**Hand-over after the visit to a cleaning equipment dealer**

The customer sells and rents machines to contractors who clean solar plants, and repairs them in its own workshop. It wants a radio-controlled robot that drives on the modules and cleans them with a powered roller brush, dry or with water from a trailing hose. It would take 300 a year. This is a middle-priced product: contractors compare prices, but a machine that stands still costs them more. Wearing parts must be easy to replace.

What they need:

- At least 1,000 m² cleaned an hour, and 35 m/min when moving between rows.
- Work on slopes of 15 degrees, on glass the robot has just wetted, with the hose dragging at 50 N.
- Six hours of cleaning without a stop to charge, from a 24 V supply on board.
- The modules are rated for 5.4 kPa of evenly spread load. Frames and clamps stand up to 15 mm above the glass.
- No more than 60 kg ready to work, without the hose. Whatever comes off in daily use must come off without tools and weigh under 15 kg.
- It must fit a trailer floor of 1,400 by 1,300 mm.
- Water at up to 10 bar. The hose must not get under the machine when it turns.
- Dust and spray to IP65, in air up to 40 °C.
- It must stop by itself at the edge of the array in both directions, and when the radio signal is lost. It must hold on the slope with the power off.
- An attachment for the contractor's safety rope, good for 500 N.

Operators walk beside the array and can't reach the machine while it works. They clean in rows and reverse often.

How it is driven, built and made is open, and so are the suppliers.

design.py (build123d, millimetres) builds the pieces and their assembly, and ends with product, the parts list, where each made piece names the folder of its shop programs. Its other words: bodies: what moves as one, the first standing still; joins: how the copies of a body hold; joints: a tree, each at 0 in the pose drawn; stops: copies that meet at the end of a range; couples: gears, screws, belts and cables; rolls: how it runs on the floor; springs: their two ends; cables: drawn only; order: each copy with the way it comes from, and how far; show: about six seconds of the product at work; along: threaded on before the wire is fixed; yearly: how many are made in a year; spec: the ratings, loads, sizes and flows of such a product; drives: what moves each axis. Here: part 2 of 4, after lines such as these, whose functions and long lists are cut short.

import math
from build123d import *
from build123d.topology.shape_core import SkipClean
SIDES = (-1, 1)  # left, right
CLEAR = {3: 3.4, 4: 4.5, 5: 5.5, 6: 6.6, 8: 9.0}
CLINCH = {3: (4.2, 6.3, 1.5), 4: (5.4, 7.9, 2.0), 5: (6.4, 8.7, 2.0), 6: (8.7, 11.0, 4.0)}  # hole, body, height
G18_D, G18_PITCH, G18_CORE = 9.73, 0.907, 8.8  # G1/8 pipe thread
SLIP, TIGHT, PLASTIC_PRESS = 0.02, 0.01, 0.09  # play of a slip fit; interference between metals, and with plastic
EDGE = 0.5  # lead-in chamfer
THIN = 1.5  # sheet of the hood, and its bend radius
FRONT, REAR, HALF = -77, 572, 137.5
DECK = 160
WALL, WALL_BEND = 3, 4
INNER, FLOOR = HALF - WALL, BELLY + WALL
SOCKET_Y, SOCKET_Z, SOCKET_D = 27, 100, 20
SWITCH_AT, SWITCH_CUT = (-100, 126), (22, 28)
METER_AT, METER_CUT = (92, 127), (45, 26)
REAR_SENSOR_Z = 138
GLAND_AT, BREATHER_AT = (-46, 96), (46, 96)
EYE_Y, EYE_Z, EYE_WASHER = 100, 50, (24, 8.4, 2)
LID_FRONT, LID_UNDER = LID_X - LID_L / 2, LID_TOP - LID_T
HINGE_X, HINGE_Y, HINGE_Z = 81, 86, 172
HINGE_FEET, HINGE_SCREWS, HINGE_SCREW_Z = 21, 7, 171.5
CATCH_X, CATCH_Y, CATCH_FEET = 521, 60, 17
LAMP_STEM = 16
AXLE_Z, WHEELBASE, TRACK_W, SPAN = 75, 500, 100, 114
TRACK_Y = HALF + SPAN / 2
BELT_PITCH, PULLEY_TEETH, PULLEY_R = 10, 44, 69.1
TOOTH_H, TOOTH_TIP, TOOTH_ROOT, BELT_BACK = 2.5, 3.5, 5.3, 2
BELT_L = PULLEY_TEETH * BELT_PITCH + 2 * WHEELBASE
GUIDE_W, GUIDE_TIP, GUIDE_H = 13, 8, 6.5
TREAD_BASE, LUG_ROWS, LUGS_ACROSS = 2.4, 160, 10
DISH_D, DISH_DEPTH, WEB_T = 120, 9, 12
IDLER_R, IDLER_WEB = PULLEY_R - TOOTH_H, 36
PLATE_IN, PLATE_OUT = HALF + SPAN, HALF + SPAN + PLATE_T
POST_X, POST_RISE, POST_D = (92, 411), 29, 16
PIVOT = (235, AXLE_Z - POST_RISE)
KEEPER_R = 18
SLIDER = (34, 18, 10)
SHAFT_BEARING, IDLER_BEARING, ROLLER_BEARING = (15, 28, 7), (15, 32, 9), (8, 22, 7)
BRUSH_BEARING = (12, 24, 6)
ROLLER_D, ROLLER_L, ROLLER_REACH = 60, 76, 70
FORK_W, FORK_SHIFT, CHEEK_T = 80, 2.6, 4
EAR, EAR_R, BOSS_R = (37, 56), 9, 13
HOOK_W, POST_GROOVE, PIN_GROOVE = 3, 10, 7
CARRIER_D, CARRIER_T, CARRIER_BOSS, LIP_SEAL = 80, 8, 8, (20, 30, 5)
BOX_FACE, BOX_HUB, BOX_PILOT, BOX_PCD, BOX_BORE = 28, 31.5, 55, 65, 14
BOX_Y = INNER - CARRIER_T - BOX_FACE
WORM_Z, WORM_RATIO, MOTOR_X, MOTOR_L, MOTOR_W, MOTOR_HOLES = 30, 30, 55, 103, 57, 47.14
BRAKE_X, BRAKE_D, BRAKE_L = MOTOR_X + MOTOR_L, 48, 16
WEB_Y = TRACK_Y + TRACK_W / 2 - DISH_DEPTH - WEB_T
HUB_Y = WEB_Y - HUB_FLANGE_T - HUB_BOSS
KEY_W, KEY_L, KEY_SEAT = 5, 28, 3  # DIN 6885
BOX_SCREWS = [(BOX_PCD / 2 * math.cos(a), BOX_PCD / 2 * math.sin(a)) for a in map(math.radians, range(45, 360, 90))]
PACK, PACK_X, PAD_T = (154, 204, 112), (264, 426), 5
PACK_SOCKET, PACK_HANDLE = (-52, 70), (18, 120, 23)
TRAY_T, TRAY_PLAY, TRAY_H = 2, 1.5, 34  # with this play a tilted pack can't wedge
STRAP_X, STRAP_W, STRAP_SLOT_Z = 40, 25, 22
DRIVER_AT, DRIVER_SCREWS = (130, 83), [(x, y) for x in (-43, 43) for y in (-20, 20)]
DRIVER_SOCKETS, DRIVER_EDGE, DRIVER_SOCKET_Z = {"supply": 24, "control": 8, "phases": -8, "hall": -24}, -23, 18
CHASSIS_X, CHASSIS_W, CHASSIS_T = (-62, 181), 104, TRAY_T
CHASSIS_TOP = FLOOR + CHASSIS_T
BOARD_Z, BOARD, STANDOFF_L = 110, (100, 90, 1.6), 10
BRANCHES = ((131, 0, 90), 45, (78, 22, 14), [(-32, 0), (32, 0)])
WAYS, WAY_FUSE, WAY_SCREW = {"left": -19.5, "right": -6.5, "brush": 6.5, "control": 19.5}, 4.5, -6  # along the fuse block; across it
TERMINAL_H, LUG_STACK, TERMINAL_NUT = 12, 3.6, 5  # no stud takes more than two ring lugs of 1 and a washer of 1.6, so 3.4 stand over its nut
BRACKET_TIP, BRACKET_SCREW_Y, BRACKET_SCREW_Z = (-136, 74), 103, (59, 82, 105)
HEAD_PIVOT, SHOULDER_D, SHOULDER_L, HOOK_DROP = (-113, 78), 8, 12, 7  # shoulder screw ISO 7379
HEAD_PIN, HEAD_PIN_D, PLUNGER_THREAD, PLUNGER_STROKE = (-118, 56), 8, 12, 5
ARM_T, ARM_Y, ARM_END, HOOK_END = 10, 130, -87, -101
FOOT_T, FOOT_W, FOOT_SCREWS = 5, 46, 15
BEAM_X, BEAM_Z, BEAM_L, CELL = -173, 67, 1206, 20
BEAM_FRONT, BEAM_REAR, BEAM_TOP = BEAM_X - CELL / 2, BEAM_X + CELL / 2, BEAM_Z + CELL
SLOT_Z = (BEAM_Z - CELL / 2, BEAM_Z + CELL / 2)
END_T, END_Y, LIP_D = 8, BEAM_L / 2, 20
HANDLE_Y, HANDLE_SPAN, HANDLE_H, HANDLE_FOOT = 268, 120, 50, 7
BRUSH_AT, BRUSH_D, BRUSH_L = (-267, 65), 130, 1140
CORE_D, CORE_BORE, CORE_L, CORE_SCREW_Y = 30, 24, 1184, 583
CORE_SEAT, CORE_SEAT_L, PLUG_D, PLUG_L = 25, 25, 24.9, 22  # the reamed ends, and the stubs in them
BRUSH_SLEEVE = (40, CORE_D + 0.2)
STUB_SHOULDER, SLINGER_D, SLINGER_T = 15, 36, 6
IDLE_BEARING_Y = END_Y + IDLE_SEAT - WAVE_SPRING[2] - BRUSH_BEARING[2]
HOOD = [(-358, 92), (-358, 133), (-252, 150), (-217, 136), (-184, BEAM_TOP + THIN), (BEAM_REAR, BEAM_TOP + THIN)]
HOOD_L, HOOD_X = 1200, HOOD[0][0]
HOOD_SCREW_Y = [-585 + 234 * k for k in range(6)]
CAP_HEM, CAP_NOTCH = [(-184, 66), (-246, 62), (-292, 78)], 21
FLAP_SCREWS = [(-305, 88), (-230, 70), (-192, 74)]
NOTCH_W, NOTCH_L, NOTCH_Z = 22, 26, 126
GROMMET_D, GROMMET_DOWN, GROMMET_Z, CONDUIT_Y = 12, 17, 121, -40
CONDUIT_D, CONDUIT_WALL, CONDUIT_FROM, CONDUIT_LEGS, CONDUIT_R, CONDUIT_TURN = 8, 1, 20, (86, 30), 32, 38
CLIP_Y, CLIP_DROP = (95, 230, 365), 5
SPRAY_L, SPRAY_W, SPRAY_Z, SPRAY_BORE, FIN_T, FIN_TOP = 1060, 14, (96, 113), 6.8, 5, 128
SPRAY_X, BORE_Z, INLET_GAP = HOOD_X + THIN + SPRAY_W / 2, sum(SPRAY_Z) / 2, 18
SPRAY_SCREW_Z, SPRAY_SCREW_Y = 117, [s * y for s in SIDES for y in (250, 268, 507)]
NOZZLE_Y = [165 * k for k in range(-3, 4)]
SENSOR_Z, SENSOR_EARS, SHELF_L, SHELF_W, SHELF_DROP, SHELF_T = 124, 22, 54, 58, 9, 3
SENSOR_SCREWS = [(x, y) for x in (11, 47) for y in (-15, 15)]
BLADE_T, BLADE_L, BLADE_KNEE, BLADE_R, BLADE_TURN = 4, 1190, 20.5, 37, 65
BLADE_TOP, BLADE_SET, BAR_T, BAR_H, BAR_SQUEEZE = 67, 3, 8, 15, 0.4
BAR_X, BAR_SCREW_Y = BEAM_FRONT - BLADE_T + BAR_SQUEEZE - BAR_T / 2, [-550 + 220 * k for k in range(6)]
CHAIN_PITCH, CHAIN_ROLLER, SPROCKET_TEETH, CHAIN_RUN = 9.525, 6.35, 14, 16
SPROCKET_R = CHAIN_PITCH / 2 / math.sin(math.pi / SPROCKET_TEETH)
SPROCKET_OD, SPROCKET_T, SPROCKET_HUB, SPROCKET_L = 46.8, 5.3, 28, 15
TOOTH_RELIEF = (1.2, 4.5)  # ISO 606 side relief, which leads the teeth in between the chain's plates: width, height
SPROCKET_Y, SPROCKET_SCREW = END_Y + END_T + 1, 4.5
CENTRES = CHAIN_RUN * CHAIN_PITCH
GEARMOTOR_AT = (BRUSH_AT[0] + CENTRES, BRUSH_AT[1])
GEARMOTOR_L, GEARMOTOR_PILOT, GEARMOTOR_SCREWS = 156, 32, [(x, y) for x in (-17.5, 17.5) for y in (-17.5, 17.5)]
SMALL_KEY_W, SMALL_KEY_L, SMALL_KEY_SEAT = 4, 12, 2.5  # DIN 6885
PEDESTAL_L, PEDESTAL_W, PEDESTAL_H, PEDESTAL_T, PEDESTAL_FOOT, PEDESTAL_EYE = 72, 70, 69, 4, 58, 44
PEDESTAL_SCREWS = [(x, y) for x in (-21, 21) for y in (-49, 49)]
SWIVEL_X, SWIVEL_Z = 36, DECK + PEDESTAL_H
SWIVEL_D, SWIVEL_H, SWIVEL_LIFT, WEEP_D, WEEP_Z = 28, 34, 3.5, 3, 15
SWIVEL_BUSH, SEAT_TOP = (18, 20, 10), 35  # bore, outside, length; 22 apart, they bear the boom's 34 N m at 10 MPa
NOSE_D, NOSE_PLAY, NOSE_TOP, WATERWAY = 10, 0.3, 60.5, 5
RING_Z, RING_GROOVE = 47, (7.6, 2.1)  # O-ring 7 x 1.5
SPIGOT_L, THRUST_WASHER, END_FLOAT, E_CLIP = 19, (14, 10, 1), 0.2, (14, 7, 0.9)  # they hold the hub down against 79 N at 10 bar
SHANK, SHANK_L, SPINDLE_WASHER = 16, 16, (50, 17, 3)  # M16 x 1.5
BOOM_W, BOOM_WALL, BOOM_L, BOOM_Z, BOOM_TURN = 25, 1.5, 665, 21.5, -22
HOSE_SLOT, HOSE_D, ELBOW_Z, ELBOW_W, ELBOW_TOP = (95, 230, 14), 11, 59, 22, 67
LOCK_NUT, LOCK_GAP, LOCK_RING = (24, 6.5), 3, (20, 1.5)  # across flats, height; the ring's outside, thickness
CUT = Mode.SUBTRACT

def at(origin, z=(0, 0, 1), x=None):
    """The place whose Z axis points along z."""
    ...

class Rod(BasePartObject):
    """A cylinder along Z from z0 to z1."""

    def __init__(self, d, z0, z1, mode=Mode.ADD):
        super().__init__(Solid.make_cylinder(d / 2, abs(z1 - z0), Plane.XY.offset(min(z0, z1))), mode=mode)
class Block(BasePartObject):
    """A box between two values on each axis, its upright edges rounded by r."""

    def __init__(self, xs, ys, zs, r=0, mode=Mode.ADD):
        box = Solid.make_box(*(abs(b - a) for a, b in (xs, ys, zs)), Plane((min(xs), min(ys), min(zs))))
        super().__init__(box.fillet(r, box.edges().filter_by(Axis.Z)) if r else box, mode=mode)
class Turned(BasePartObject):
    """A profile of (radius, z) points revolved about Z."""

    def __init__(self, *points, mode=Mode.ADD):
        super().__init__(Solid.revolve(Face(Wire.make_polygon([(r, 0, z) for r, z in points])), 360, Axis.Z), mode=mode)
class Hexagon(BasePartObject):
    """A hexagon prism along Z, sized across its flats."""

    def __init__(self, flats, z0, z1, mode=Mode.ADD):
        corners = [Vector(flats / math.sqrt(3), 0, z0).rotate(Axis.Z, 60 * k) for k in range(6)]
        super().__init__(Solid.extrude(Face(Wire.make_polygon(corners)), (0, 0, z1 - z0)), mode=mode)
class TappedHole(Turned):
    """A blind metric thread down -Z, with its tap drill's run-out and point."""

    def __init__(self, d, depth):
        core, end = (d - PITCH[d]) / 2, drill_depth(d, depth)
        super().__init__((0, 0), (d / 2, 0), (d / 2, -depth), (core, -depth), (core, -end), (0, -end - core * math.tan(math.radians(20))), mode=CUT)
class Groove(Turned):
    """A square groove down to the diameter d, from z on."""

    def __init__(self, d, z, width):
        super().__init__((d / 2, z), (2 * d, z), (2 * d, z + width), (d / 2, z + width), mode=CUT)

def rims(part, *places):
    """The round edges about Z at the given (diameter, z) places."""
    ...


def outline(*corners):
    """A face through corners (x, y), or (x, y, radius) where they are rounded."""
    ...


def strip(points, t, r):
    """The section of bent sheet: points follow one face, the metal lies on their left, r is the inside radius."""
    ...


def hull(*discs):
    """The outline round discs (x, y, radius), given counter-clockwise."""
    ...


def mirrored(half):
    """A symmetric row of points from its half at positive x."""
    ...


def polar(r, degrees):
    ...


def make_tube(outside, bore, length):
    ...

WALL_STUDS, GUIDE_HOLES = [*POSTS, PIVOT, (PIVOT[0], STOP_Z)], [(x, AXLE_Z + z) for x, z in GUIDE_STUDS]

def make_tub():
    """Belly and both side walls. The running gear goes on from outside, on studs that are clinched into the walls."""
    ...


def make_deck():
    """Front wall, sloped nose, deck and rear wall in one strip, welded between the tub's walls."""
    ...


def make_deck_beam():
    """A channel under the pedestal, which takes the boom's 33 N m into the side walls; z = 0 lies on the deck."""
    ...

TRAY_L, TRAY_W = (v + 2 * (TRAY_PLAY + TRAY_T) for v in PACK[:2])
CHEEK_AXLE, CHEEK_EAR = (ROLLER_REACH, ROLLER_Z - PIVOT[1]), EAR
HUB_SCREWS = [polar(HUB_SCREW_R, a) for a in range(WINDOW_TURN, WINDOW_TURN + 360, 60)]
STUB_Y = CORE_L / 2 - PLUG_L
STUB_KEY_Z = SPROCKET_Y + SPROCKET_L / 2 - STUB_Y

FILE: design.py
def make_stub(bearing_y, end_y):
    """Plugs the brush's core from z = 0; its slinger throws water off ahead of the bearing."""
    seat, end = bearing_y - STUB_Y, end_y - STUB_Y
    with BuildPart() as p:
        Rod(PLUG_D, 0, PLUG_L)
        Rod(CORE_D, PLUG_L, seat - 1)
        Rod(SLINGER_D, seat - 1 - SLINGER_T, seat - 1)
        Rod(STUB_SHOULDER, seat - 1, seat)
        Rod(BRUSH_BEARING[0] + TIGHT, seat, seat + BRUSH_BEARING[2])
        Rod(BRUSH_BEARING[0] - SLIP, seat + BRUSH_BEARING[2], end)
        chamfer(rims(p, (PLUG_D, 0), (BRUSH_BEARING[0] - SLIP, end)), EDGE)
        with Locations(at((0, 0, CORE_SCREW_Y - STUB_Y), (0, 1, 0))):
            Hole(6 / 2)  # M6
    return p.part


def make_idle_stub():
    return make_stub(IDLE_BEARING_Y, END_Y + END_T)


def make_drive_stub():
    with BuildPart() as p:
        add(make_stub(END_Y, SPROCKET_Y + SPROCKET_L + 2))
        with BuildSketch(Plane((BRUSH_BEARING[0] / 2 - SMALL_KEY_SEAT, 0, STUB_KEY_Z), x_dir=(0, 0, 1), z_dir=(1, 0, 0))):
            SlotOverall(SMALL_KEY_L, SMALL_KEY_W)
        extrude(amount=SMALL_KEY_W, mode=CUT)
    return p.part


SPROCKET_BORE = BRUSH_BEARING[0]
SPROCKET_KEYWAY = SPROCKET_BORE / 2 + SMALL_KEY_W - SMALL_KEY_SEAT + 0.3


def sprocket_teeth():
    """Roller seats on the pitch circle, the first on +y; each flank is an arc about the next seat."""
    seat, step = CHAIN_ROLLER / 2 + 0.07, 360 / SPROCKET_TEETH
    with BuildSketch() as tooth:
        with Locations(polar(SPROCKET_R, 90)):
            Circle(CHAIN_PITCH - seat)
        with Locations(polar(SPROCKET_R, 90 + step)):
            Circle(CHAIN_PITCH - seat, mode=Mode.INTERSECT)
    with BuildSketch() as s:
        RegularPolygon(SPROCKET_R, SPROCKET_TEETH, rotation=90)
        with PolarLocations(0, SPROCKET_TEETH):
            add(tooth.sketch)
        with PolarLocations(SPROCKET_R, SPROCKET_TEETH, 90):
            Circle(seat, mode=CUT)
        Circle(SPROCKET_OD / 2, mode=Mode.INTERSECT)
    return s.sketch


def make_sprocket_blank():
    tip, inner, (width, height) = SPROCKET_OD / 2, SPROCKET_L - SPROCKET_T, TOOTH_RELIEF
    with BuildPart() as p:
        Rod(SPROCKET_HUB, 0, SPROCKET_L)
        Turned((0, inner), (tip - height, inner), (tip, inner + width), (tip, SPROCKET_L - width), (tip - height, SPROCKET_L), (0, SPROCKET_L))
        Hole(SPROCKET_BORE / 2)
        chamfer(rims(p, (SPROCKET_HUB, 0)), EDGE)
    return p.part


def make_sprocket():
    with BuildPart() as p:
        add(make_sprocket_blank())
        extrude(sprocket_teeth(), SPROCKET_L, mode=Mode.INTERSECT)
        Block((0, SPROCKET_KEYWAY), (-SMALL_KEY_W / 2, SMALL_KEY_W / 2), (0, SPROCKET_L), mode=CUT)
        with Locations(at((0, 0, SPROCKET_SCREW), (0, -1, 0))):
            Rod(4, 0, SPROCKET_HUB, CUT)  # M4 set screw
    return p.part


def hood_facet(k, along=0, y=0):
    """The plane of the hood's k-th facet, Z outward, so far along it from its front edge."""
    a, b = (Vector(x, y, z) for x, z in HOOD[k:k + 2])
    way = (b - a).normalized()
    return Plane(a + way * along, x_dir=way, z_dir=(-way.Z, 0, way.X))


GROMMETS = [hood_facet(3, GROMMET_DOWN, CONDUIT_Y), hood_facet(0, GROMMET_Z - HOOD[0][1], CONDUIT_Y)]
FIN_SCREWS = [(y, SPRAY_SCREW_Z) for y in SPRAY_SCREW_Y] + [(s * SENSOR_EARS, SENSOR_Z) for s in SIDES]


def make_hood():
    """In the vehicle's coordinates. The notch in its front edge lets the water fitting through."""
    with BuildPart() as p:
        extrude(Plane.XZ * strip(HOOD[::-1], THIN, THIN), HOOD_L / 2 - THIN, both=True)
        with Locations(hood_facet(1).location):
            Block((-5, NOTCH_L), (-NOTCH_W / 2, NOTCH_W / 2), (-4, 1), mode=CUT)
        Block((HOOD_X, HOOD_X + 3), (-NOTCH_W / 2, NOTCH_W / 2), (NOTCH_Z, HOOD[1][1]), mode=CUT)
        with Locations(*[at((HOOD_X, y, z), (1, 0, 0)) for y, z in FIN_SCREWS]):
            Rod(CLEAR[4], 0, THIN, CUT)
        with Locations(*[(BEAM_X, y, BEAM_TOP) for y in HOOD_SCREW_Y]):
            Rod(CLEAR[5], 0, THIN, CUT)
        with Locations(*GROMMETS):
            Rod(GROMMET_D, -THIN, 0, CUT)
    return p.part


def conduit_line():
    first, second = CONDUIT_LEGS
    x, z = polar(second, -CONDUIT_TURN)
    with BuildLine() as path:
        FilletPolyline((0, 0, 0), (first, 0, 0), (first + x, 0, z), radius=CONDUIT_R)
    return path.wire()


def make_conduit():
    """Welded under the hood's top, along X; it keeps the front sensor's cable off the brush."""
    with BuildPart() as p:
        with BuildSketch(Plane.YZ):
            Circle(CONDUIT_D / 2)
            Circle(CONDUIT_D / 2 - CONDUIT_WALL, mode=CUT)
        sweep(path=conduit_line())
    return p.part


def make_hood_cap():
    """Its x and y are the vehicle's x and z. Its three screws take a splash flap."""
    with BuildPart() as p:
        extrude(outline(HOOD[0], *[(*c, 2 * THIN) for c in HOOD[1:4]], HOOD[4], *CAP_HEM), THIN)
        with Locations(BRUSH_AT):
            Hole(CAP_NOTCH)
        with Locations(*FLAP_SCREWS):
            Hole(CLEAR[4] / 2)
    return p.part


def spray_section():
    """About the bore; the fin lies on the hood's front wall."""
    x, (low, high) = SPRAY_W / 2, (z - BORE_Z for z in SPRAY_Z)
    with BuildSketch() as s:
        add(outline((-x, low, 1), (x, low, 1), (x, high, 1), (FIN_T - x, high), (FIN_T - x, FIN_TOP - BORE_Z, 1), (-x, FIN_TOP - BORE_Z, 1)))
        Circle(SPRAY_BORE / 2, mode=CUT)
    return s.sketch


PLUG_THREAD, FIN_GAPS = 12, (0, -CONDUIT_Y)  # the fin leaves room for the water fitting and the front grommet


def make_spray_bar():
    """Along Z, upright along Y."""
    with BuildPart() as p:
        extrude(spray_section(), SPRAY_L / 2, both=True)
        with Locations(*[(0, 0, z) for z in FIN_GAPS]):
            Block((-SPRAY_W, SPRAY_W), (SPRAY_Z[1] - BORE_Z, FIN_TOP), (-INLET_GAP / 2, INLET_GAP / 2), mode=CUT)
        with Locations(at((0, 0, 0), (0, 1, 0))):
            Rod(G18_D, 0, FIN_TOP, CUT)  # G1/8 inlet
        with Locations(*[at((0, 0, y), (0, -1, 0)) for y in NOZZLE_Y]):
            Rod(6, 0, SPRAY_W, CUT)  # M6 nozzles
        with Locations(*[at((-SPRAY_W / 2, z - BORE_Z, y), (1, 0, 0)) for y, z in FIN_SCREWS]):
            Rod(4, 0, FIN_T, CUT)  # M4
        for k in SIDES:
            Rod(8, k * (SPRAY_L / 2 - PLUG_THREAD), k * SPRAY_L / 2, CUT)  # M8 plugs
    return p.part


def make_squeegee():
    """Along Z; its x and y are the vehicle's x and z. A flat strip of 65 Shore A, 67 free in a gap of 47: the glass bends it back, and it
    presses with 15 to 20 N a metre at any bristle depth. Its slots take up wear."""
    face = BEAM_FRONT - BLADE_T
    tip = (face + BLADE_KNEE * math.tan(math.radians(BLADE_TURN)), 0)
    with BuildPart() as p:
        extrude(strip([(face, BLADE_TOP), (face, BLADE_KNEE), tip], BLADE_T, BLADE_R), BLADE_L / 2, both=True)
        with BuildSketch(Plane.YZ.offset(face)):
            with Locations(*[(SLOT_Z[0], y) for y in BAR_SCREW_Y]):
                SlotCenterToCenter(2 * BLADE_SET, CLEAR[5])
        extrude(amount=BLADE_T, mode=CUT)
    return p.part


BAR_THREAD = 10


def make_squeegee_bar():
    with BuildPart() as p:
        Box(BAR_T, BAR_H, BEAM_L)
        with Locations(*[at((0, 0, y), (1, 0, 0)) for y in BAR_SCREW_Y]):
            Hole(CLEAR[5] / 2)
        with Locations(*[at((0, 0, k * BEAM_L / 2), (0, 0, k)) for k in SIDES]):
            TappedHole(4, BAR_THREAD)
    return p.part


# ---------------------------------------------------------------- swivel and boom; z = 0 is the pedestal's top, for the boom its own middle


def make_pedestal():
    leg = PEDESTAL_W / 2 - PEDESTAL_T
    with BuildPart() as p:
        half = [(leg, -PEDESTAL_T), (leg, -PEDESTAL_H), (PEDESTAL_FOOT, -PEDESTAL_H)]
        extrude(Plane.YZ * strip([(-y, z) for y, z in half[::-1]] + half, PEDESTAL_T, PEDESTAL_T), PEDESTAL_L / 2, both=True)
        fillet([e for k in (0, -1) for e in p.edges().filter_by(Axis.Z).group_by(Axis.Y)[k]], 4)
        with Locations(at((0, 0, -PEDESTAL_H / 2), (0, 1, 0))):
            Hole(PEDESTAL_EYE / 2)
        with Locations(*PEDESTAL_SCREWS):
            Hole(CLEAR[5] / 2)
        Hole(SHANK / 2 + 0.15)
    return p.part


RELIEF, COLLAR_TOP, OUTLET_THREAD = (13.8, 2.4), SWIVEL_LIFT - 1, 7.5
SWIVEL_TOP = SWIVEL_LIFT + SWIVEL_H
SPIGOT_TOP, ELBOW_FOOT = SWIVEL_TOP + SPIGOT_L, SWIVEL_TOP + LOCK_GAP + LOCK_NUT[1]
CLIP_Z, CLIP_GROOVE = SPIGOT_TOP + THRUST_WASHER[2] + END_FLOAT, E_CLIP[2] + 0.05


def make_spindle():
    """Hollow; it stands still and the boom's hub turns on it, under the clip on its nose."""
    journal, land = SWIVEL_BUSH[0] - 2 * SLIP, SEAT_TOP - 0.5
    with BuildPart() as p:
        Rod(SHANK, -SHANK_L, -RELIEF[1])  # M16 x 1.5
        Rod(RELIEF[0], -RELIEF[1], 0)
        Rod(SWIVEL_D, 0, COLLAR_TOP)
        Rod(journal, COLLAR_TOP, land)
        Rod(NOSE_D - NOSE_PLAY, land, NOSE_TOP)
        chamfer(rims(p, (SHANK, -SHANK_L)), 1)
        chamfer(rims(p, (NOSE_D - NOSE_PLAY, NOSE_TOP), (journal, land)), EDGE)
        Groove(E_CLIP[1], CLIP_Z, CLIP_GROOVE)
        Groove(RING_GROOVE[0], RING_Z - RING_GROOVE[1] / 2, RING_GROOVE[1])
        Hole(WATERWAY / 2)
        Rod(G18_CORE, -SHANK_L, OUTLET_THREAD + 3 - SHANK_L, CUT)
        Rod(G18_D, -SHANK_L, OUTLET_THREAD - SHANK_L, CUT)  # G1/8
    return p.part


def make_swivel_hub(stock=0):
    """stock is left in both bores, to be bored out after the boom is welded on. A worn seal shows at the weep hole."""
    seat, nose = SWIVEL_BUSH[1] - 2 * stock, NOSE_D - 2 * stock
    with BuildPart() as p:
        Rod(SWIVEL_D, SWIVEL_LIFT, SWIVEL_TOP)
        Rod(SHANK, SWIVEL_TOP, SPIGOT_TOP)  # M16 x 1.5
        Groove(RELIEF[0], SWIVEL_TOP, RELIEF[1])
        Rod(seat, SWIVEL_LIFT, SEAT_TOP, CUT)
        Hole(nose / 2)
        chamfer(rims(p, (SWIVEL_D, SWIVEL_LIFT), (SWIVEL_D, SWIVEL_TOP)), EDGE)
        chamfer(rims(p, (SHANK, SPIGOT_TOP)), 1)
        chamfer(rims(p, (seat, SWIVEL_LIFT), (nose, SEAT_TOP)), EDGE + stock)
        with Locations(at((0, 0, WEEP_Z), (-1, 0, 0))):
            Rod(WEEP_D, 0, SWIVEL_D, CUT)
    return p.part


BOOM_ROOT = 6


def make_boom():
    """Square tube along X, coped to the hub; the hose dives into it through the slot."""
    with BuildPart() as p:
        with BuildSketch(Plane.YZ.offset(BOOM_ROOT)):
            Rectangle(BOOM_W, BOOM_W)
            Rectangle(BOOM_W - 2 * BOOM_WALL, BOOM_W - 2 * BOOM_WALL, mode=CUT)
        extrude(amount=BOOM_L - BOOM_ROOT)
        Hole(SWIVEL_D / 2)
        with BuildSketch():
            with Locations((sum(HOSE_SLOT[:2]) / 2, 0)):
                SlotOverall(HOSE_SLOT[1] - HOSE_SLOT[0], HOSE_SLOT[2])
        extrude(amount=BOOM_W, mode=CUT)
    return p.part


# ---------------------------------------------------------------- bought parts


def make_cap_screw(d, length):
    """ISO 4762"""
    with BuildPart() as p:
        Rod({3: 5.5, 4: 7, 5: 8.5, 6: 10}[d], 0, d)
        Rod(d, -length, 0)
        Hexagon(0.8 * d, d / 2, d, CUT)
    return p.part


def make_button_screw(d, length):
    """ISO 7380"""
    r, h = {3: 5.7, 4: 7.6, 5: 9.5, 6: 10.5, 8: 14}[d] / 2, 0.55 * d
    with BuildPart() as p:
        Turned((0, -length), (d / 2, -length), (d / 2, 0), (r, 0), (r, 0.15 * h), (0.9 * r, 0.4 * h), (0.41 * r, h), (0, h))
        Hexagon(0.6 * d, h / 3, h, CUT)
    return p.part


def make_countersunk_screw(d, length):
    """ISO 10642"""
    with BuildPart() as p:
        Turned((0, -length), (d / 2, -length), (d / 2, -0.62 * d), (1.12 * d, 0), (0, 0))
        Hexagon(0.6 * d, -0.4 * d, 0, CUT)
    return p.part


def make_hex_bolt(d, length):
    """ISO 4017"""
    flats, height = {5: (8, 3.5), 6: (10, 4)}[d]
    with BuildPart() as p:
        Hexagon(flats, 0, height)
        Rod(d, -length, 0)
    return p.part


SHOULDER_THREAD = 11


def make_shoulder_screw():
    """ISO 7379, M6; z = 0 is the shoulder's end."""
    with BuildPart() as p:
        Rod(SHOULDER_D - SLIP, 0, SHOULDER_L)
        Rod(13, SHOULDER_L, SHOULDER_L + 5.5)
        chamfer(p.edges().group_by(Axis.Z)[-1], EDGE)
        Rod(6, -SHOULDER_THREAD, 0)
        Hexagon(4, SHOULDER_L + 2, SHOULDER_L + 5.5, CUT)
    return p.part


EYE_THREAD = 13


def make_eye_bolt():
    """DIN 580 M8"""
    with BuildPart() as p:
        Turned((0, -EYE_THREAD), (4, -EYE_THREAD), (4, 0), (10, 0), (10, 3), (7, 6), (0, 6))
        with Locations(at((0, 0, 18.5), (0, 1, 0))):
            Torus(14, 4)
    return p.part


def make_e_clip():
    """DIN 6799, open toward +x."""
    with BuildPart() as p:
        add(make_tube(*E_CLIP))
        Block((0, E_CLIP[0]), (-2.95, 2.95), (0, E_CLIP[2]), mode=CUT)
    return p.part


def make_set_screw(d, length):
    """ISO 4026"""
    with BuildPart() as p:
        Rod(d, -length, 0)
        Hexagon(d / 2, -0.4 * length, 0, CUT)
    return p.part


def make_nut(d, flats, height, collar=0):
    with BuildPart() as p:
        Hexagon(flats, 0, height)
        if collar:
            Rod(0.94 * flats, height, height + collar)
        Hole(d / 2)
    return p.part


def make_clinch_nut(d):
    shank, body, height = CLINCH[d]
    with BuildPart() as p:
        Rod(body, 0, height)
        Rod(shank, -0.9, 0)
        Hole(d / 2)
    return p.part


def make_stud(d, length):
    with BuildPart() as p:
        Rod(d, 0, length)
    return p.part


def make_slot_nut():
    """M5, for a 6 mm slot along Y; z = 0 is the profile's face."""
    with BuildPart() as p:
        extrude(Plane.XZ * outline(*mirrored([(2.9, -0.8), (2.9, -1.8), (5, -1.8), (5, -3.3), (3.3, -5)])), 5, both=True)
        Hole(5 / 2)
    return p.part


def make_cable_clip():
    """Its foot wedges under the lips of a 6 mm slot along Y; z = 0 is the profile's face."""
    with BuildPart() as p:
        extrude(Plane.XZ * outline(*mirrored([(5, -3.3), (5, -1.8), (3.1, -1.8), (3.1, 0), (6, 0), (6, 2 * CLIP_DROP, 4)])), 4, both=True)
        with Locations(at((0, 0, CLIP_DROP), (0, 1, 0))):
            Hole(6 / 2)
    return p.part


def make_key(w, length):
    with BuildPart() as p:
        with BuildSketch():
            SlotOverall(length, w)
        extrude(amount=w)
    return p.part


def make_inner_ring(bearing):
    bore, outside, width = bearing
    return make_tube(bore + 0.32 * (outside - bore), bore, width)


def make_outer_ring(bearing):
    bore, outside, width = bearing
    return make_tube(outside, bore + 0.32 * (outside - bore) + 0.6, width)


def ball_row(bearing, play=0):
    bore, outside, width = bearing
    return Pos(0, 0, width / 2) * Solid.make_torus((bore + outside) / 4, (outside - bore) / 8 + play)


def make_brush_inner_ring():
    with BuildPart() as p:
        add(make_inner_ring(BRUSH_BEARING))
        add(ball_row(BRUSH_BEARING, 0.1), mode=CUT)
    return p.part


def make_brush_outer_ring():
    """With its row of balls, which locates it where it floats and takes the wave spring's load."""
    with BuildPart() as p:
        add(make_outer_ring(BRUSH_BEARING))
        add(ball_row(BRUSH_BEARING))
    return p.part


def make_bush(bore, outside, length, flange=0):
    """A plain bush below z = 0; its flange, if it has one, lies above."""
    with BuildPart() as p:
        Rod(outside + PLASTIC_PRESS, -length, 0)
        if flange:
            Rod(flange, 0, 1)
        Hole(bore / 2)
    return p.part


def make_o_ring(bore, cord):
    with BuildPart() as p:
        Torus((bore + cord) / 2, cord / 2)
    return p.part


def make_lip_seal():
    """Its lip faces the wet side, +z."""
    lip, rim, width = LIP_SEAL[0] / 2 - 0.2, (LIP_SEAL[1] + PLASTIC_PRESS) / 2, LIP_SEAL[2]
    with BuildPart() as p:
        Turned((lip + 0.8, 0), (rim, 0), (rim, width), (rim - 1.3, width), (rim - 1.3, 1.3), (lip + 2, 1.3), (lip + 2, width - 0.5), (lip + 0.6, width - 0.5), (lip, width - 1.5))
    return p.part


def on_belt(s):
    """The place s along the pitch line from the top of the drive pulley: X along the belt, Z outward, at the wheels' centre line."""
    wrap = BELT_L / 2 - WHEELBASE
    run, s = divmod(s, BELT_L / 2)
    along = min(s, WHEELBASE)
    return Pos(WHEELBASE - along if run else along, 0, 0) * Rot(0, 180 * (run + (s - along) / wrap), 0)


def belt_loop(r0, r1):
    with BuildSketch(Plane.XZ) as s:
        with Locations((WHEELBASE / 2, 0)):
            SlotCenterToCenter(WHEELBASE, 2 * r1)
            SlotCenterToCenter(WHEELBASE, 2 * r0, mode=CUT)
    return s.sketch


def make_track_belt():
    tooth = outline(*mirrored([(TOOTH_TIP / 2, IDLER_R), (TOOTH_ROOT / 2, PULLEY_R), (TOOTH_ROOT / 2, PULLEY_R + 1)]))
    guide = Plane.YZ * outline(*mirrored([(GUIDE_TIP / 2, PULLEY_R - GUIDE_H), (GUIDE_W / 2, PULLEY_R), (GUIDE_W / 2, PULLEY_R + 1)]))
    with BuildPart() as p:
        extrude(belt_loop(PULLEY_R, PULLEY_R + BELT_BACK), TRACK_W / 2, both=True)
        for s in (0, BELT_L / 2):
            add(on_belt(s) * Solid.extrude(guide, (WHEELBASE, 0, 0)))
            add(on_belt(s + WHEELBASE) * Solid.revolve(guide, 180, Axis.Y))
        with Locations(*map(on_belt, range(0, BELT_L, BELT_PITCH))):
            add(Solid.extrude(Plane.XZ.offset(TRACK_W / 2) * tooth, (0, TRACK_W, 0)))
    return p.part


def make_track_tread():
    """The diamond-pattern rubber that is vulcanised on the belt's back."""
    under, step, across = PULLEY_R + BELT_BACK, BELT_L / LUG_ROWS, TRACK_W / LUGS_ACROSS
    diamond = Plane.XY.offset(under + 1) * outline((-0.82 * step, 0), (0, -0.41 * across), (0.82 * step, 0), (0, 0.41 * across))
    flat, bent = (Solid.extrude(diamond, (0, 0, AXLE_Z - under - 1 - sag)) for sag in (0, 0.4))
    lugs = [on_belt(s := row * step) * Pos(0, (k + 0.5 + row % 2 / 2) * across - TRACK_W / 2, 0) * (flat if s % (BELT_L / 2) <= WHEELBASE else bent)
            for row in range(LUG_ROWS) for k in range(LUGS_ACROSS - row % 2)]
    with BuildPart() as p:
        extrude(belt_loop(under, under + TREAD_BASE), TRACK_W / 2, both=True)
    with SkipClean():
        return p.part.fuse(*lugs)


ALONG_X, ALONG_Y = at((0, 0, WORM_Z), (1, 0, 0)), at((0, 0, 0), (0, 1, 0))
MOTOR_SCREWS = [(j * MOTOR_HOLES / 2, k * MOTOR_HOLES / 2) for j in SIDES for k in SIDES]


def make_gearbox_case():
    """The output lies along Y, the worm along X above it."""
    with BuildPart() as p:
        extrude(Plane.XZ * outline((-40, -40, 6), (40, -40, 6), (40, 57, 6), (-40, 57, 10)), 22, both=True)
        with Locations(ALONG_Y):
            Rod(75, -BOX_FACE, BOX_FACE)
            Rod(BOX_PILOT, -BOX_FACE - 2.5, BOX_FACE + 2.5)
            Rod(43, -10, 10, CUT)
            Rod(25.1, -BOX_HUB, BOX_HUB, CUT)
            for k in SIDES:
                with Locations(*BOX_SCREWS):
                    Rod(6, k * (BOX_FACE - 11), k * BOX_FACE, CUT)
        with Locations(ALONG_X):
            Rod(44, 40, MOTOR_X)
            Block((-MOTOR_W / 2, MOTOR_W / 2), (-MOTOR_W / 2, MOTOR_W / 2), (MOTOR_X - 9, MOTOR_X), 4)
            Rod(38.2, MOTOR_X - 3, MOTOR_X, CUT)
            Rod(14.1, -32, MOTOR_X, CUT)
            Rod(18.4, -20.1, 20.1, CUT)
            with Locations(*MOTOR_SCREWS):
                Rod(4, MOTOR_X - 9, MOTOR_X, CUT)
    return p.part


def make_gearbox_wheel():
    with BuildPart() as p:
        with Locations(ALONG_Y):
            Rod(25, -BOX_HUB, BOX_HUB)
            Rod(41.6, -9.8, 9.8)
            Rod(BOX_BORE, -BOX_HUB, BOX_HUB, CUT)
        Block((0, BOX_BORE / 2 + KEY_W - KEY_SEAT + 0.3), (-BOX_HUB, BOX_HUB), (-KEY_W / 2, KEY_W / 2), mode=CUT)
    return p.part


def make_gearbox_worm():
    """Its bore is keyed to the motor's shaft by a flat."""
    with BuildPart() as p:
        with Locations(ALONG_X):
            Rod(14, -31.8, MOTOR_X - 4)
            Rod(18, -20, 20)
            Rod(8, MOTOR_X - 23, MOTOR_X, CUT)
            Block((-4, 4), (3.5, 4), (MOTOR_X - 23, MOTOR_X - 4))
    return p.part


def make_track_motor():
    w = (-MOTOR_W / 2, MOTOR_W / 2)
    with BuildPart() as p:
        with Locations(ALONG_X):
            Block(w, w, (MOTOR_X, MOTOR_X + MOTOR_L), 4)
            with Locations(*[(1.15 * x, 1.15 * y) for x, y in MOTOR_SCREWS]):
                Block((-8.5, 8.5), (-8.5, 8.5), (MOTOR_X + 5, MOTOR_X + MOTOR_L), 4, CUT)
            Rod(38.1, MOTOR_X - 1.6, MOTOR_X)
            Rod(8.1, MOTOR_X - 1.6, BRAKE_X, CUT)
            Rod(27, MOTOR_X + 12, BRAKE_X - 14, CUT)
            with Locations(*MOTOR_SCREWS):
                Rod(CLEAR[4], MOTOR_X, MOTOR_X + 5, CUT)
    return p.part


def make_track_rotor():
    with BuildPart() as p:
        with Locations(ALONG_X):
            Rod(8, MOTOR_X - 21, BRAKE_X + 5)
            Rod(26, MOTOR_X + 12.2, BRAKE_X - 14.2)
            for span in ((MOTOR_X - 21, MOTOR_X - 3), (BRAKE_X + 1, BRAKE_X + 5)):
                Block((-4, 4), (3.5, 4), span, mode=CUT)
    return p.part


def make_track_brake():
    """On the motor's tail. Its springs grip the disc whenever its coil is dead."""
    with BuildPart() as p:
        with Locations(ALONG_X):
            Rod(BRAKE_D, BRAKE_X, BRAKE_X + BRAKE_L)
            Rod(37, BRAKE_X + 1.9, BRAKE_X + 4.1, CUT)
            Rod(14, BRAKE_X, BRAKE_X + 6, CUT)
            with Locations(*[polar(21, a) for a in (90, 210, 330)]):
                Rod(4.5, BRAKE_X + BRAKE_L - 2, BRAKE_X + BRAKE_L, CUT)
    return p.part


def make_brake_disc():
    with BuildPart() as p:
        with Locations(ALONG_X):
            Rod(36, BRAKE_X + 2, BRAKE_X + 4)
            Rod(8, BRAKE_X + 2, BRAKE_X + 4, CUT)
            Block((-4, 4), (3.5, 4), (BRAKE_X + 2, BRAKE_X + 4))
    return p.part


def make_brush_gearmotor():
    """Planetary head, square adapter and round motor; the mounting face is z = 0 and the shaft points to +z."""
    with BuildPart() as p:
        Block((-30, 30), (-30, 30), (-9, 0), 6)
        Rod(56, -44, -9)
        Block((-31, 31), (-31, 31), (-64, -44), 5)
        Rod(56, -GEARMOTOR_L, -64)
        Rod(61, -GEARMOTOR_L, 6 - GEARMOTOR_L)
        chamfer(rims(p, (61, -GEARMOTOR_L)), 1.5)
        Rod(GEARMOTOR_PILOT, 0, 2)
        with Locations((0, -14)):
            Hexagon(15, -GEARMOTOR_L - 5, -GEARMOTOR_L)
            Rod(12, -GEARMOTOR_L - 13, -GEARMOTOR_L - 5)
        with Locations(*[at((24 * j, 24 * k, -64), (0, 0, -1)) for j in SIDES for k in SIDES]):
            add(make_cap_screw(4, 8))
        with Locations(at((-8, -31, -54), (0, 1, 0))):
            Rod(11, 0, 6, CUT)
        with Locations(*GEARMOTOR_SCREWS):
            Rod(5, -10, 0, CUT)
        Rod(SPROCKET_BORE + 0.1, -20, 2, CUT)
        Rod(24.2, -20, -14, CUT)
    return p.part

def make_brush_gearmotor_shaft():
    with BuildPart() as p:
        Rod(SPROCKET_BORE - SLIP, -19.8, SPROCKET_Y + SPROCKET_L + 2 - END_Y)
        Rod(24, -19.8, -14.2)
        with BuildSketch(Plane((SPROCKET_BORE / 2 - SMALL_KEY_SEAT, 0, SPROCKET_Y + SPROCKET_L / 2 - END_Y), x_dir=(0, 0, 1), z_dir=(1, 0, 0))):
            SlotOverall(SMALL_KEY_L, SMALL_KEY_W)
        extrude(amount=SMALL_KEY_W, mode=CUT)
    return p.part


def make_chain():
    """Round one sprocket at the origin and one on +x."""
    wrap = SPROCKET_TEETH // 2
    half = [Vector(*polar(SPROCKET_R, 90 + 180 * k / wrap)) for k in range(wrap)] + [Vector(k * CHAIN_PITCH, -SPROCKET_R) for k in range(CHAIN_RUN)]
    pins = half + [Vector(CENTRES, 0) - v for v in half]
    with BuildPart() as p:
        with Locations(*pins):
            Rod(CHAIN_ROLLER, -2.9, 2.9)
            Rod(3.3, -6.5, 6.5)
        for k, z, r in ((0, 2.9, 4.1), (1, 4.3, 3.7)):
            links = [hull((a.X, a.Y, r), (b.X, b.Y, r)) for a, b in zip(pins[k::2], (pins[1:] + pins[:1])[k::2])]
            add([Solid.extrude(Plane.XY.offset(side * z) * link, (0, 0, side * 1.2)) for link in links for side in SIDES])
    return p.part


def make_roller_brush():
    """Tufts set in a spiral in a sleeve, along Z. It is screwed to the core by its collar only, and its other end has 7 mm to grow."""
    rings, tufts = 38, 24
    pitch, root, tip = BRUSH_L / rings, BRUSH_SLEEVE[0] / 2 - 1, BRUSH_D / 2 - 0.1
    with BuildPart() as tuft:
        extrude(outline(*[(r, w) for w, r in mirrored([(1.4, root), (2.6, tip)])]), pitch / 2, both=True)
        extrude(Plane.XZ * outline(*[(r, h) for h, r in mirrored([(5, root), (pitch / 2 - 0.2, tip)])]), 3, both=True, mode=Mode.INTERSECT)
    with BuildPart() as ring:
        add(make_tube(*BRUSH_SLEEVE, pitch))
        with Locations((0, 0, pitch / 2)), PolarLocations(0, tufts, 180 / tufts):
            add(tuft.part)
    with BuildPart() as collar:
        add(make_tube(*BRUSH_SLEEVE, (CORE_L - BRUSH_L) / 2))
        with Locations(at((0, 0, CORE_SCREW_Y - BRUSH_L / 2), (0, 1, 0))):
            Hole(CLEAR[6] / 2)
    lengths = [Pos(0, 0, k * pitch - BRUSH_L / 2) * Rot(0, 0, k % 3 * 120 / tufts) * ring.solid() for k in range(rings)]
    with SkipClean():
        return lengths[0].fuse(*lengths[1:], Pos(0, 0, BRUSH_L / 2) * collar.solid(), glue=True)


def make_handle():
    """A bridge handle along X that stands on z = 0."""
    x = HANDLE_SPAN / 2
    with BuildPart() as p:
        extrude(Plane.XZ * outline(*mirrored([(x + 11, 0), (x + 9, HANDLE_H - 21, 8), (x - 4, HANDLE_H, 14)])), 10, both=True)
        extrude(Plane.XZ * outline(*mirrored([(x - 11, 0), (x - 13, HANDLE_H - 16, 9)])), 10, both=True, mode=CUT)
        for s in SIDES:
            for step in (1, 2):
                extrude(Plane.XZ.offset(s * (4 + 2 * step)) * outline(*mirrored([(x - 11 + 2 * step, 0), (x - 13 + 2 * step, HANDLE_H - 16 + 2.5 * step, 9 + 2 * step)])), s * 4, mode=CUT)
        with Locations((-x, 0), (x, 0)):
            Hole(CLEAR[5] / 2)
            Rod(9.5, HANDLE_FOOT, HANDLE_H, CUT)
    return p.part


def make_plunger_body():
    """z = 0 is the arm's outer face."""
    with BuildPart() as p:
        Rod(PLUNGER_THREAD, -ARM_T, 0)
        Hexagon(15, 0, 7)
        Rod(12, 7, 18)
        Rod(HEAD_PIN_D + 0.1, -ARM_T, -ARM_T + 7 + PLUNGER_STROKE, CUT)
        Hole(4.1 / 2)
    return p.part


def make_plunger_pin():
    with BuildPart() as p:
        Rod(HEAD_PIN_D, -ARM_T - PLUNGER_STROKE + 0.4, -ARM_T + 7)
        chamfer(p.edges().group_by(Axis.Z)[0], EDGE)
        Rod(4, -ARM_T + 7, 18)
        Rod(8, 18, 25)
        with Locations(at((0, 0, 33), (1, 0, 0))):
            Torus(11, 1.1)
    return p.part


def make_hinge_base():
    """The hinge's axis is Y."""
    down = DECK - HINGE_Z
    with BuildPart() as p:
        for s in SIDES:
            extrude(Plane.XZ.offset(s * 12.2) * outline((-6, down), (6, down), (6, 6, 5), (-6, 6, 5)), s * 14.8)
        with Locations(ALONG_Y):
            Rod(4, -13, 13)
        with Locations(*[(0, k * HINGE_FEET) for k in SIDES]):
            Hole(CLEAR[3] / 2)
            Rod(6, down + 7, 6, CUT)
    return p.part


def make_hinge_leaf():
    back = LID_FRONT - HINGE_X
    with BuildPart() as p:
        extrude(Plane.XZ * outline((-6, -6, 5.5), (back, -6), (back, 5), (-6, 6, 5.5)), 12, both=True)
        with Locations(ALONG_Y):
            Hole(4.04 / 2)
        with Locations(*[at((back, k * HINGE_SCREWS, HINGE_SCREW_Z - HINGE_Z), (1, 0, 0)) for k in SIDES]):
            Rod(3, -4.6, 0, CUT)
    return p.part


STRIKER_T = 1.5


def make_catch():
    with BuildPart() as p:
        Block((-6, 6), (-22, 22), (0, 3), 3)
        Block((-6, 6), (-12, 12), (3, LID_UNDER - STRIKER_T - DECK), 1)
        with Locations(*[(0, k * CATCH_FEET) for k in SIDES]):
            Hole(CLEAR[3] / 2)
    return p.part


def make_striker():
    with BuildPart() as p:
        Block((-6, 6), (-13, 13), (0, STRIKER_T), 2)
    return p.part


def make_lamp():
    with BuildPart() as p:
        with BuildSketch(Plane.XZ):
            add(outline((0, 0), (24, 0), (24, 8), (22, 8), (22, 32, 21), (0, 32)))
        revolve(axis=Axis.Z)
        Rod(LAMP_STEM, -12, 0)
    return p.part


BRUSH_PINS, SENSOR_PINS = (2, 4.5, 0, 3), (4, 5.5, 45, 2)  # number, radius, turn, diameter: neither plug enters the other's socket


def make_socket(pins):
    """z = 0 is the wall's outer face; the plug latches behind its rib."""
    with BuildPart() as p:
        Rod(30, 0, 3)
        Rod(21, 3, 15)
        Turned((10, 11), (11, 11), (10, 14))
        Rod(SOCKET_D, -16, 0)
        with PolarLocations(pins[1], pins[0], pins[2]):
            Rod(pins[3] + 0.05, 6, 15, CUT)
    return p.part


def make_plug(pins):
    latch = make_plug_latch()
    with BuildPart() as p:
        Rod(27, 5, 38)
        chamfer(p.edges().filter_by(GeomType.CIRCLE), 1.5)
        with PolarLocations(14, 12, 15):
            Rod(2.4, 19, 35, CUT)
        Turned((0, 5), (10.55, 5), (10.55, 10.9), (11.1, 10.9), (11.1, 15), (0, 15), mode=CUT)
        Block((-5, 5), (12.5, 15), (8, 18), mode=CUT)
        add(latch, mode=CUT)
        with PolarLocations(pins[1], pins[0], pins[2]):
            Rod(pins[3], 8, 15)
    return p.part


def make_plug_latch():
    with BuildPart() as p:
        Block((-4.5, 4.5), (12.5, 17), (8.5, 17.5))
        fillet(p.edges().filter_by(Axis.Y), 3)
        Block((-1.5, 1.5), (8, 12.5), (15.5, 17.5))
        Block((-5, 5), (8, 9.5), (15.5, 17.5))
    return p.part


PLUG_END = 60


def make_plug_nut():
    with BuildPart() as p:
        Turned((0, 38), (11.5, 38), (11.5, 52), (7, PLUG_END), (0, PLUG_END))
        with PolarLocations(12, 8):
            Rod(4, 42, PLUG_END, CUT)
    return p.part


def make_dust_cap():
    """It hangs by its tether from a ring on the socket."""
    with BuildPart() as p:
        Rod(28, 3, 5)
        Rod(21.1, 3, 5, CUT)
        with Locations(at((0, -12.5, 4), (0, -1, 0))):
            Rod(1.8, 0, 5)
        with Locations(at((0, -16.5, 3.5), (0, -0.4, 1))):
            Rod(3, 0, 25)
        with Locations(at((0, -37, 27), (1, 0, 0.8), (0, 1, 0))):
            Rod(26, -4, 3)
            Rod(19, 0, 3, CUT)
    return p.part


def make_edge_sensor():
    """Hangs under its bracket's shelf, in the bracket's coordinates."""
    top = -SHELF_DROP - SHELF_T
    with BuildPart() as p:
        Block((6, 52), (-20, 20), (top - 16, top), 5)
        with Locations((18, 0), (40, 0)):
            Rod(18, top - 22, top - 16)
            Rod(14, top - 22, top - 20, CUT)
        with Locations(*SENSOR_SCREWS):
            Rod(3, top - 8, top, CUT)
    return p.part


def make_panel_part(cut, depth):
    """A bezel on z = 0 and a body with a spring barb on each side, which catches behind the wall."""
    x, y = cut[0] / 2, cut[1] / 2
    with BuildPart() as p:
        Block((-x - 2, x + 2), (-y - 2, y + 2), (0, 2.5), 2)
        Block((2.5 - x, x - 2.5), (0.1 - y, y - 0.1), (-depth, 0))
        for s in SIDES:
            barb = [(x - 2.5, -13), (x - 0.1, -13), (x - 0.1, -7), (x + 0.5, -WALL), (x - 0.1, -WALL), (x - 0.1, -0.5), (x - 1.1, -0.5), (x - 1.1, -12), (x - 2.5, -12)]
            extrude(Plane.XZ * outline(*[(s * u, v) for u, v in barb]), 5, both=True)
    return p.part


def make_main_switch():
    with BuildPart() as p:
        add(make_panel_part(SWITCH_CUT, 20))
        extrude(Plane.YZ * outline((-11, 2.5), (11, 2.5), (11, 7), (0, 4), (-11, 3.5)), 8, both=True)
    return p.part


def make_meter():
    with BuildPart() as p:
        add(make_panel_part(METER_CUT, 18))
        Block((-19, 19), (-3, 9), (2, 2.5), mode=CUT)
        with Locations(*[(x, -9) for x in (-2, 7, 16)]):
            Rod(5, 2.5, 3.5)
    return p.part


def make_gland():
    with BuildPart() as p:
        Turned((0, -8), (6, -8), (6, 5.5), (8.3, 5.5), (8.3, 17), (6, 22), (0, 22))
        Hexagon(15, 0, 3.5)
        Hole(2.2)
    return p.part


def make_breather():
    """Its membrane lets air and the buzzer's sound through, and no water."""
    with BuildPart() as p:
        Rod(12, -10, 0)
        Hexagon(16, 0, 3)
        Rod(15, 3, 6)
        Rod(7, -10, 3, CUT)
    return p.part


def make_grommet():
    r = GROMMET_D / 2
    with BuildPart() as p:
        Turned((r - 2, -THIN - 1.2), (r + 1.5, -THIN - 1.2), (r + 1.5, -THIN), (r, -THIN), (r, 0), (r + 1.5, 0), (r + 1.5, 1.2), (r - 2, 1.2))
    return p.part


def make_battery():
    """Its handle stands over its centre of mass, above a hollow for the fingers."""
    x, y, h = PACK[0] / 2, PACK[1] / 2, PACK[2]
    width, span, height = PACK_HANDLE
    with BuildPart() as p:
        Block((-x, x), (-y, y), (0, h), 6)
        fillet(p.edges().group_by(Axis.Z)[-1] + p.edges().group_by(Axis.Z)[0], 3)
        with Locations(PACK_SOCKET):
            Block((-5, 5), (-10.5, 10.5), (h - 10, h), 2, CUT)
        Block((-25, 25), (10 - span / 2, span / 2 - 10), (h - 8, h), 8, CUT)
        bridge = mirrored([(span / 2, h), (span / 2, h + height, 10)]) + mirrored([(span / 2 - 10, h), (span / 2 - 10, h + height - 6, 5)])[::-1]
        extrude(Plane.YZ * outline(*bridge), width / 2, both=True)
    return p.part


def make_battery_plug():
    with BuildPart() as p:
        Block((-5 - PLASTIC_PRESS / 2, 5 + PLASTIC_PRESS / 2), (-10.5, 10.5), (-10, 0), 2)
        Block((-9, 6), (-11.5, 11.5), (0, 12), 2)
    return p.part


def make_battery_strap():
    """Over the pack, behind its handle, and through both slots of the tray; z = 0 is the tray's underside."""
    top, y, out = TRAY_T + PAD_T + PACK[2], PACK[1] / 2, TRAY_W / 2
    eye = [(y, STRAP_SLOT_Z + 1), (out + 1, STRAP_SLOT_Z + 1), (out + 1, TRAY_H + 1), (y + 1, TRAY_H + 8), (y + 1, top + 1)]
    with BuildPart() as p:
        extrude(Plane.YZ * outline(*mirrored([(y, top), *eye])[1:-1], (-y, top), (y, top)), STRAP_W / 2, both=True)
        for s in SIDES:
            Block((-STRAP_W, STRAP_W), (s * (y + TRAY_PLAY), s * out), (STRAP_SLOT_Z + 2, TRAY_H), mode=CUT)
        Block((-15, 15), (-80, -48), (top + 1, top + 8), 3)
    return p.part


def make_motor_driver():
    """Its four sockets open upward along its -y edge; each has its key in another place."""
    with BuildPart() as p:
        Block((-48, 48), (-29, 29), (0, 6), 3)
        Block((-38, 38), (-17, 27), (6, 30), 2)
        for k, x in enumerate(DRIVER_SOCKETS.values()):
            with Locations((x, DRIVER_EDGE, DRIVER_SOCKET_Z)):
                Block((-7.5, 7.5), (-5, 5), (6 - DRIVER_SOCKET_Z, 3), 1)
                Block((-6, 6), (-3.5, 3.5), (0, 3), mode=CUT)
                Block((2.5 * k - 4.5, 2.5 * k - 3), (2.5, 3.5), (0, 3))
        with Locations(*DRIVER_SCREWS):
            Hole(4 / 2)
    return p.part


def make_power_unit(feet, body, terminals):
    """A moulded block along X on two feet. Each stud on top carries its lugs and washer under a nut."""
    x, y, h = body
    with BuildPart() as p:
        Block((-feet - 5, feet + 5), (-6, 6), (0, 3), 3)
        Block((-x / 2, x / 2), (-y / 2, y / 2), (0, h), 3)
        with Locations(*[(*c, h) for c in terminals]):
            Rod(12, 0, LUG_STACK)
            Hexagon(10, LUG_STACK, LUG_STACK + TERMINAL_NUT)
            Rod(6, 0, TERMINAL_H)
        with Locations((-feet, 0), (feet, 0)):
            Hole(CLEAR[4] / 2)
    return p.part


def make_branch_fuses():
    """Its first stud feeds three ways, its second the fourth. Each way has a blade fuse and a screw terminal."""
    _, feet, body, terminals = BRANCHES
    with BuildPart() as p:
        add(make_power_unit(feet, body, terminals))
        with Locations(*[(x, WAY_FUSE, body[2]) for x in WAYS.values()]):
            Block((-2, 2), (-5.5, 5.5), (0, 9), 1)
        with Locations(*[(x, WAY_SCREW, body[2]) for x in WAYS.values()]):
            Rod(7, 0, 4)
    return p.part


def make_receiver():
    with BuildPart() as p:
        Block((-13, 13), (-24, 24), (0, 14), 3)
    return p.part


FITTING_L = 35


def make_water_fitting():
    with BuildPart() as p:
        Rod(G18_D, -4.5, 0)
        Hexagon(11, 0, 8)
        Rod(12, 8, FITTING_L - 4)
        Hole(2.5)
        Rod(8, 16, FITTING_L, CUT)
        Rod(10, FITTING_L - 10, FITTING_L, CUT)
    return p.part


def make_collet():
    with BuildPart() as p:
        Rod(10, -6, 2)
        Rod(15, 2, 4)
        Hole(4)
    return p.part


def make_nozzle():
    with BuildPart() as p:
        Rod(6, -4.5, 0)
        Hexagon(10, 0, 5)
        Rod(8, 5, 10)
        Rod(3, -4.5, 7, CUT)
        Hole(0.5)
        extrude(Plane.YZ * outline((0, 8), (1, 10), (-1, 10)), 5, both=True, mode=CUT)
    return p.part


FERRULE_END, OUTLET_Z, OUTLET_END, NIPPLE_TOP = 74, -24, 55, 6.5 - SHANK_L
ELBOW_THREAD = 10.5


def make_hose_elbow():
    """A square elbow with the hose's union nut and crimped ferrule along X. It screws over the hub's spigot, and shuts the clip in."""
    half = ELBOW_W / 2
    with BuildPart() as p:
        Block((-half, half), (-half, half), (ELBOW_FOOT, ELBOW_TOP), 1.5)
        with Locations(at((0, 0, ELBOW_Z), (1, 0, 0))):
            Rod(13, half, FERRULE_END)
            Rod(20, 25, 27)
            Hexagon(17, 29, 48)
            for z in (51, 59, 67):
                Rod(15, z, z + 5)
            Rod(6, 0, FERRULE_END, CUT)
        Rod(SHANK, ELBOW_FOOT, ELBOW_FOOT + ELBOW_THREAD, CUT)
        Rod(SHANK + 1, ELBOW_FOOT + ELBOW_THREAD, ELBOW_TOP - 3, CUT)
    return p.part


def make_elbow_lock_nut():
    """z = 0 bears on the elbow; the recess there holds its sealing ring."""
    (flats, height), (outside, thickness) = LOCK_NUT, LOCK_RING
    with BuildPart() as p:
        add(make_nut(SHANK, flats, height))
        Rod(outside, 0, thickness, CUT)
    return p.part


def make_outlet_elbow():
    """Its nipple turns in the body, and screws into the spindle's foot; its push-in coupler points to -x."""
    with BuildPart() as p:
        Rod(G18_D, -SHANK_L, NIPPLE_TOP)
        Hexagon(14, -SHANK_L - 3, -SHANK_L)
        Block((-10, 10), (-8, 8), (OUTLET_Z - 6.5, -SHANK_L - 3), 3)
        with Locations(at((0, 0, OUTLET_Z), (-1, 0, 0))):
            Rod(9.5, 10, 30)
            Hexagon(17, 26, 36)
            Rod(17, 36, 46)
            Rod(22, 46, OUTLET_END)
            Rod(6, -3, OUTLET_END, CUT)
            Rod(8, 38, OUTLET_END, CUT)
        Rod(6, OUTLET_Z, 0, CUT)
    return p.part


# ---------------------------------------------------------------- places


def outward(s, x, y, z):
    """On side s, y from the middle, Z pointing away from it."""
    return at((x, s * y, z), (0, s, 0))


def inward(s, x, y, z):
    return at((x, s * y, z), (0, -s, 0))


def upright(y0, y1, x=0, z=0):
    """For a plate between y0 and y1 whose x and y are the vehicle's x and z."""
    return at((x, max(y0, y1), z), (0, -1, 0))


def ends(place, half):
    """Both ends of a part along the place's Z, each with Z pointing outward."""
    return [place * at((0, 0, k * half), (0, 0, k)) for k in SIDES]


FORWARD, REARWARD, LEFT, RIGHT, UP, DOWN = (-1, 0, 0), (1, 0, 0), (0, -1, 0), (0, 1, 0), (0, 0, 1), (0, 0, -1)
FLIP = Rot(180, 0, 0)
ROCKERS = [(s, k) for s in SIDES for k in (-1, 1)]  # side; front or rear
FORKS = [at((PIVOT[0], s * TRACK_Y + k * FORK_SHIFT, PIVOT[1]), (0, -k, 0), (k, 0, 0)) for s, k in ROCKERS]
ROLLERS, EARS = ([fork * Pos(*c) for fork in FORKS] for c in (CHEEK_AXLE, CHEEK_EAR))
SPRINGS = [at((POST_X[k > 0], s * TRACK_Y, AXLE_Z + POST_RISE), (PIVOT[0] + k * EAR[0] - POST_X[k > 0], 0, EAR[1] - 2 * POST_RISE)) * Pos(0, 0, -POST_GROOVE / 2) for s, k in ROCKERS]
IDLERS = [outward(s, WHEELBASE, TRACK_Y, AXLE_Z) for s in SIDES]
GEARBOXES = [Pos(0, s * BOX_Y, AXLE_Z) for s in SIDES]
HUBS = [outward(s, 0, HUB_Y, AXLE_Z) for s in SIDES]
JACKS = [outward(s, 0, PLATE_OUT, AXLE_Z) for s in SIDES]
DRIVERS = [Pos(DRIVER_AT[0], s * DRIVER_AT[1], FLOOR) * Rot(0, 0, 90 - 90 * s) for s in SIDES]
BOARD_AT = at((CHASSIS_X[1] - STANDOFF_L, 0, BOARD_Z), FORWARD, LEFT)
CONDUIT = hood_facet(1, CONDUIT_FROM, CONDUIT_Y).location * Pos(0, 0, -THIN - CONDUIT_D / 2)
CONDUIT_ENDS = [CONDUIT * at(conduit_line() @ end, tuple((conduit_line() % end) * k)) for end, k in enumerate(SIDES)]
EYE_NUTS = [at((REAR - WALL, s * EYE_Y, EYE_Z), FORWARD) for s in SIDES]
PACK_Z = FLOOR + TRAY_T + PAD_T
SOCKETS = [at((FRONT, s * SOCKET_Y, SOCKET_Z), FORWARD, LEFT) for s in SIDES]
GLAND_NUTS = [at((REAR - WALL, *c), FORWARD) for c in (GLAND_AT, BREATHER_AT)]
SENSORS = [at((HOOD_X, 0, SENSOR_Z), UP, FORWARD), Pos(REAR, 0, REAR_SENSOR_Z)]
HINGES = [Pos(HINGE_X, s * HINGE_Y, HINGE_Z) for s in SIDES]
PLUNGERS = [outward(s, HEAD_PIN[0], ARM_Y + ARM_T / 2, HEAD_PIN[1]) for s in SIDES]
FOOT_HOLES = [(s * ARM_Y + k * FOOT_SCREWS, z) for s in SIDES for k in SIDES for z in SLOT_Z]
HANDLE_HOLES = [(s * HANDLE_Y + k * HANDLE_SPAN / 2, SLOT_Z[0]) for s in SIDES for k in SIDES]
STUBS = [outward(s, BRUSH_AT[0], STUB_Y, BRUSH_AT[1]) for s in SIDES]
SPROCKETS = [outward(1, x, SPROCKET_Y, z) for x, z in (BRUSH_AT, GEARMOTOR_AT)]
GEARMOTOR = outward(1, GEARMOTOR_AT[0], END_Y, GEARMOTOR_AT[1])
SWIVEL = Pos(SWIVEL_X, 0, SWIVEL_Z)
BOOM = SWIVEL * Rot(0, 0, BOOM_TURN)


def on_chassis(power_unit):
    x, y, turn = power_unit[0]
    return Pos(x, y, CHASSIS_TOP) * Rot(0, 0, turn)


def keyed(place, d, seat, z):
    """A key in its seat on the +x side of a shaft of diameter d."""
    return place * at((d / 2 - seat, 0, z), (1, 0, 0), (0, 0, 1))


if __name__ == "__main__":
    def copies(piece, places):
        return [Compound(piece.wrapped.Moved(place.wrapped)) for place in places]

    m4_lock_nut, m6_lock_nut, m6_thin_nut = make_nut(4, 7, 3.2, 1.8), make_nut(6, 10, 5.2, 1.8), make_nut(6, 10, 3)
    m5_washer, slot_nut = make_tube(10, 5.3, 1), make_slot_nut()
    shaft_bearings = [outward(s, 0, PLATE_OUT - SHAFT_BEARING[2], AXLE_Z) for s in SIDES]
    idler_bearings = [end * FLIP for idler in IDLERS for end in ends(idler, IDLER_WEB / 2)]
    roller_bearings = [end * FLIP for roller in ROLLERS for end in ends(roller, ROLLER_L / 2)]
    brush_bearings = [outward(s, BRUSH_AT[0], y, BRUSH_AT[1]) for s, y in zip(SIDES, (IDLE_BEARING_Y, END_Y))]
    carriers = [outward(s, 0, BOX_Y + BOX_FACE, AXLE_Z) for s in SIDES]
    keepers = [outward(s, k * KEEPER_R, PLATE_OUT, AXLE_Z) for s in SIDES for k in SIDES]
    hub_screws = [hub * Pos(x, y, WEB_Y + WEB_T - HUB_Y) for hub in HUBS for x, y in HUB_SCREWS]
    bracket_holes = [(s * BRACKET_SCREW_Y, z) for s in SIDES for z in BRACKET_SCREW_Z]
    jack_tip = WHEELBASE - SLIDER[0] / 2
    assembly = Compound(children=[
        Location() * make_tub(),  # Tub-1
        *copies(make_stud(6, 16), [outward(s, x, INNER, z) for s in SIDES for x, z in WALL_STUDS]),  # Wall stud
        *copies(make_stud(6, 20), [outward(s, x, INNER, z) for s in SIDES for x, z in GUIDE_HOLES]),  # Guide stud
        Location() * make_deck(),  # Deck-1
        at((SWIVEL_X, 0, DECK - WALL), DOWN) * make_deck_beam(),  # Deck beam-1
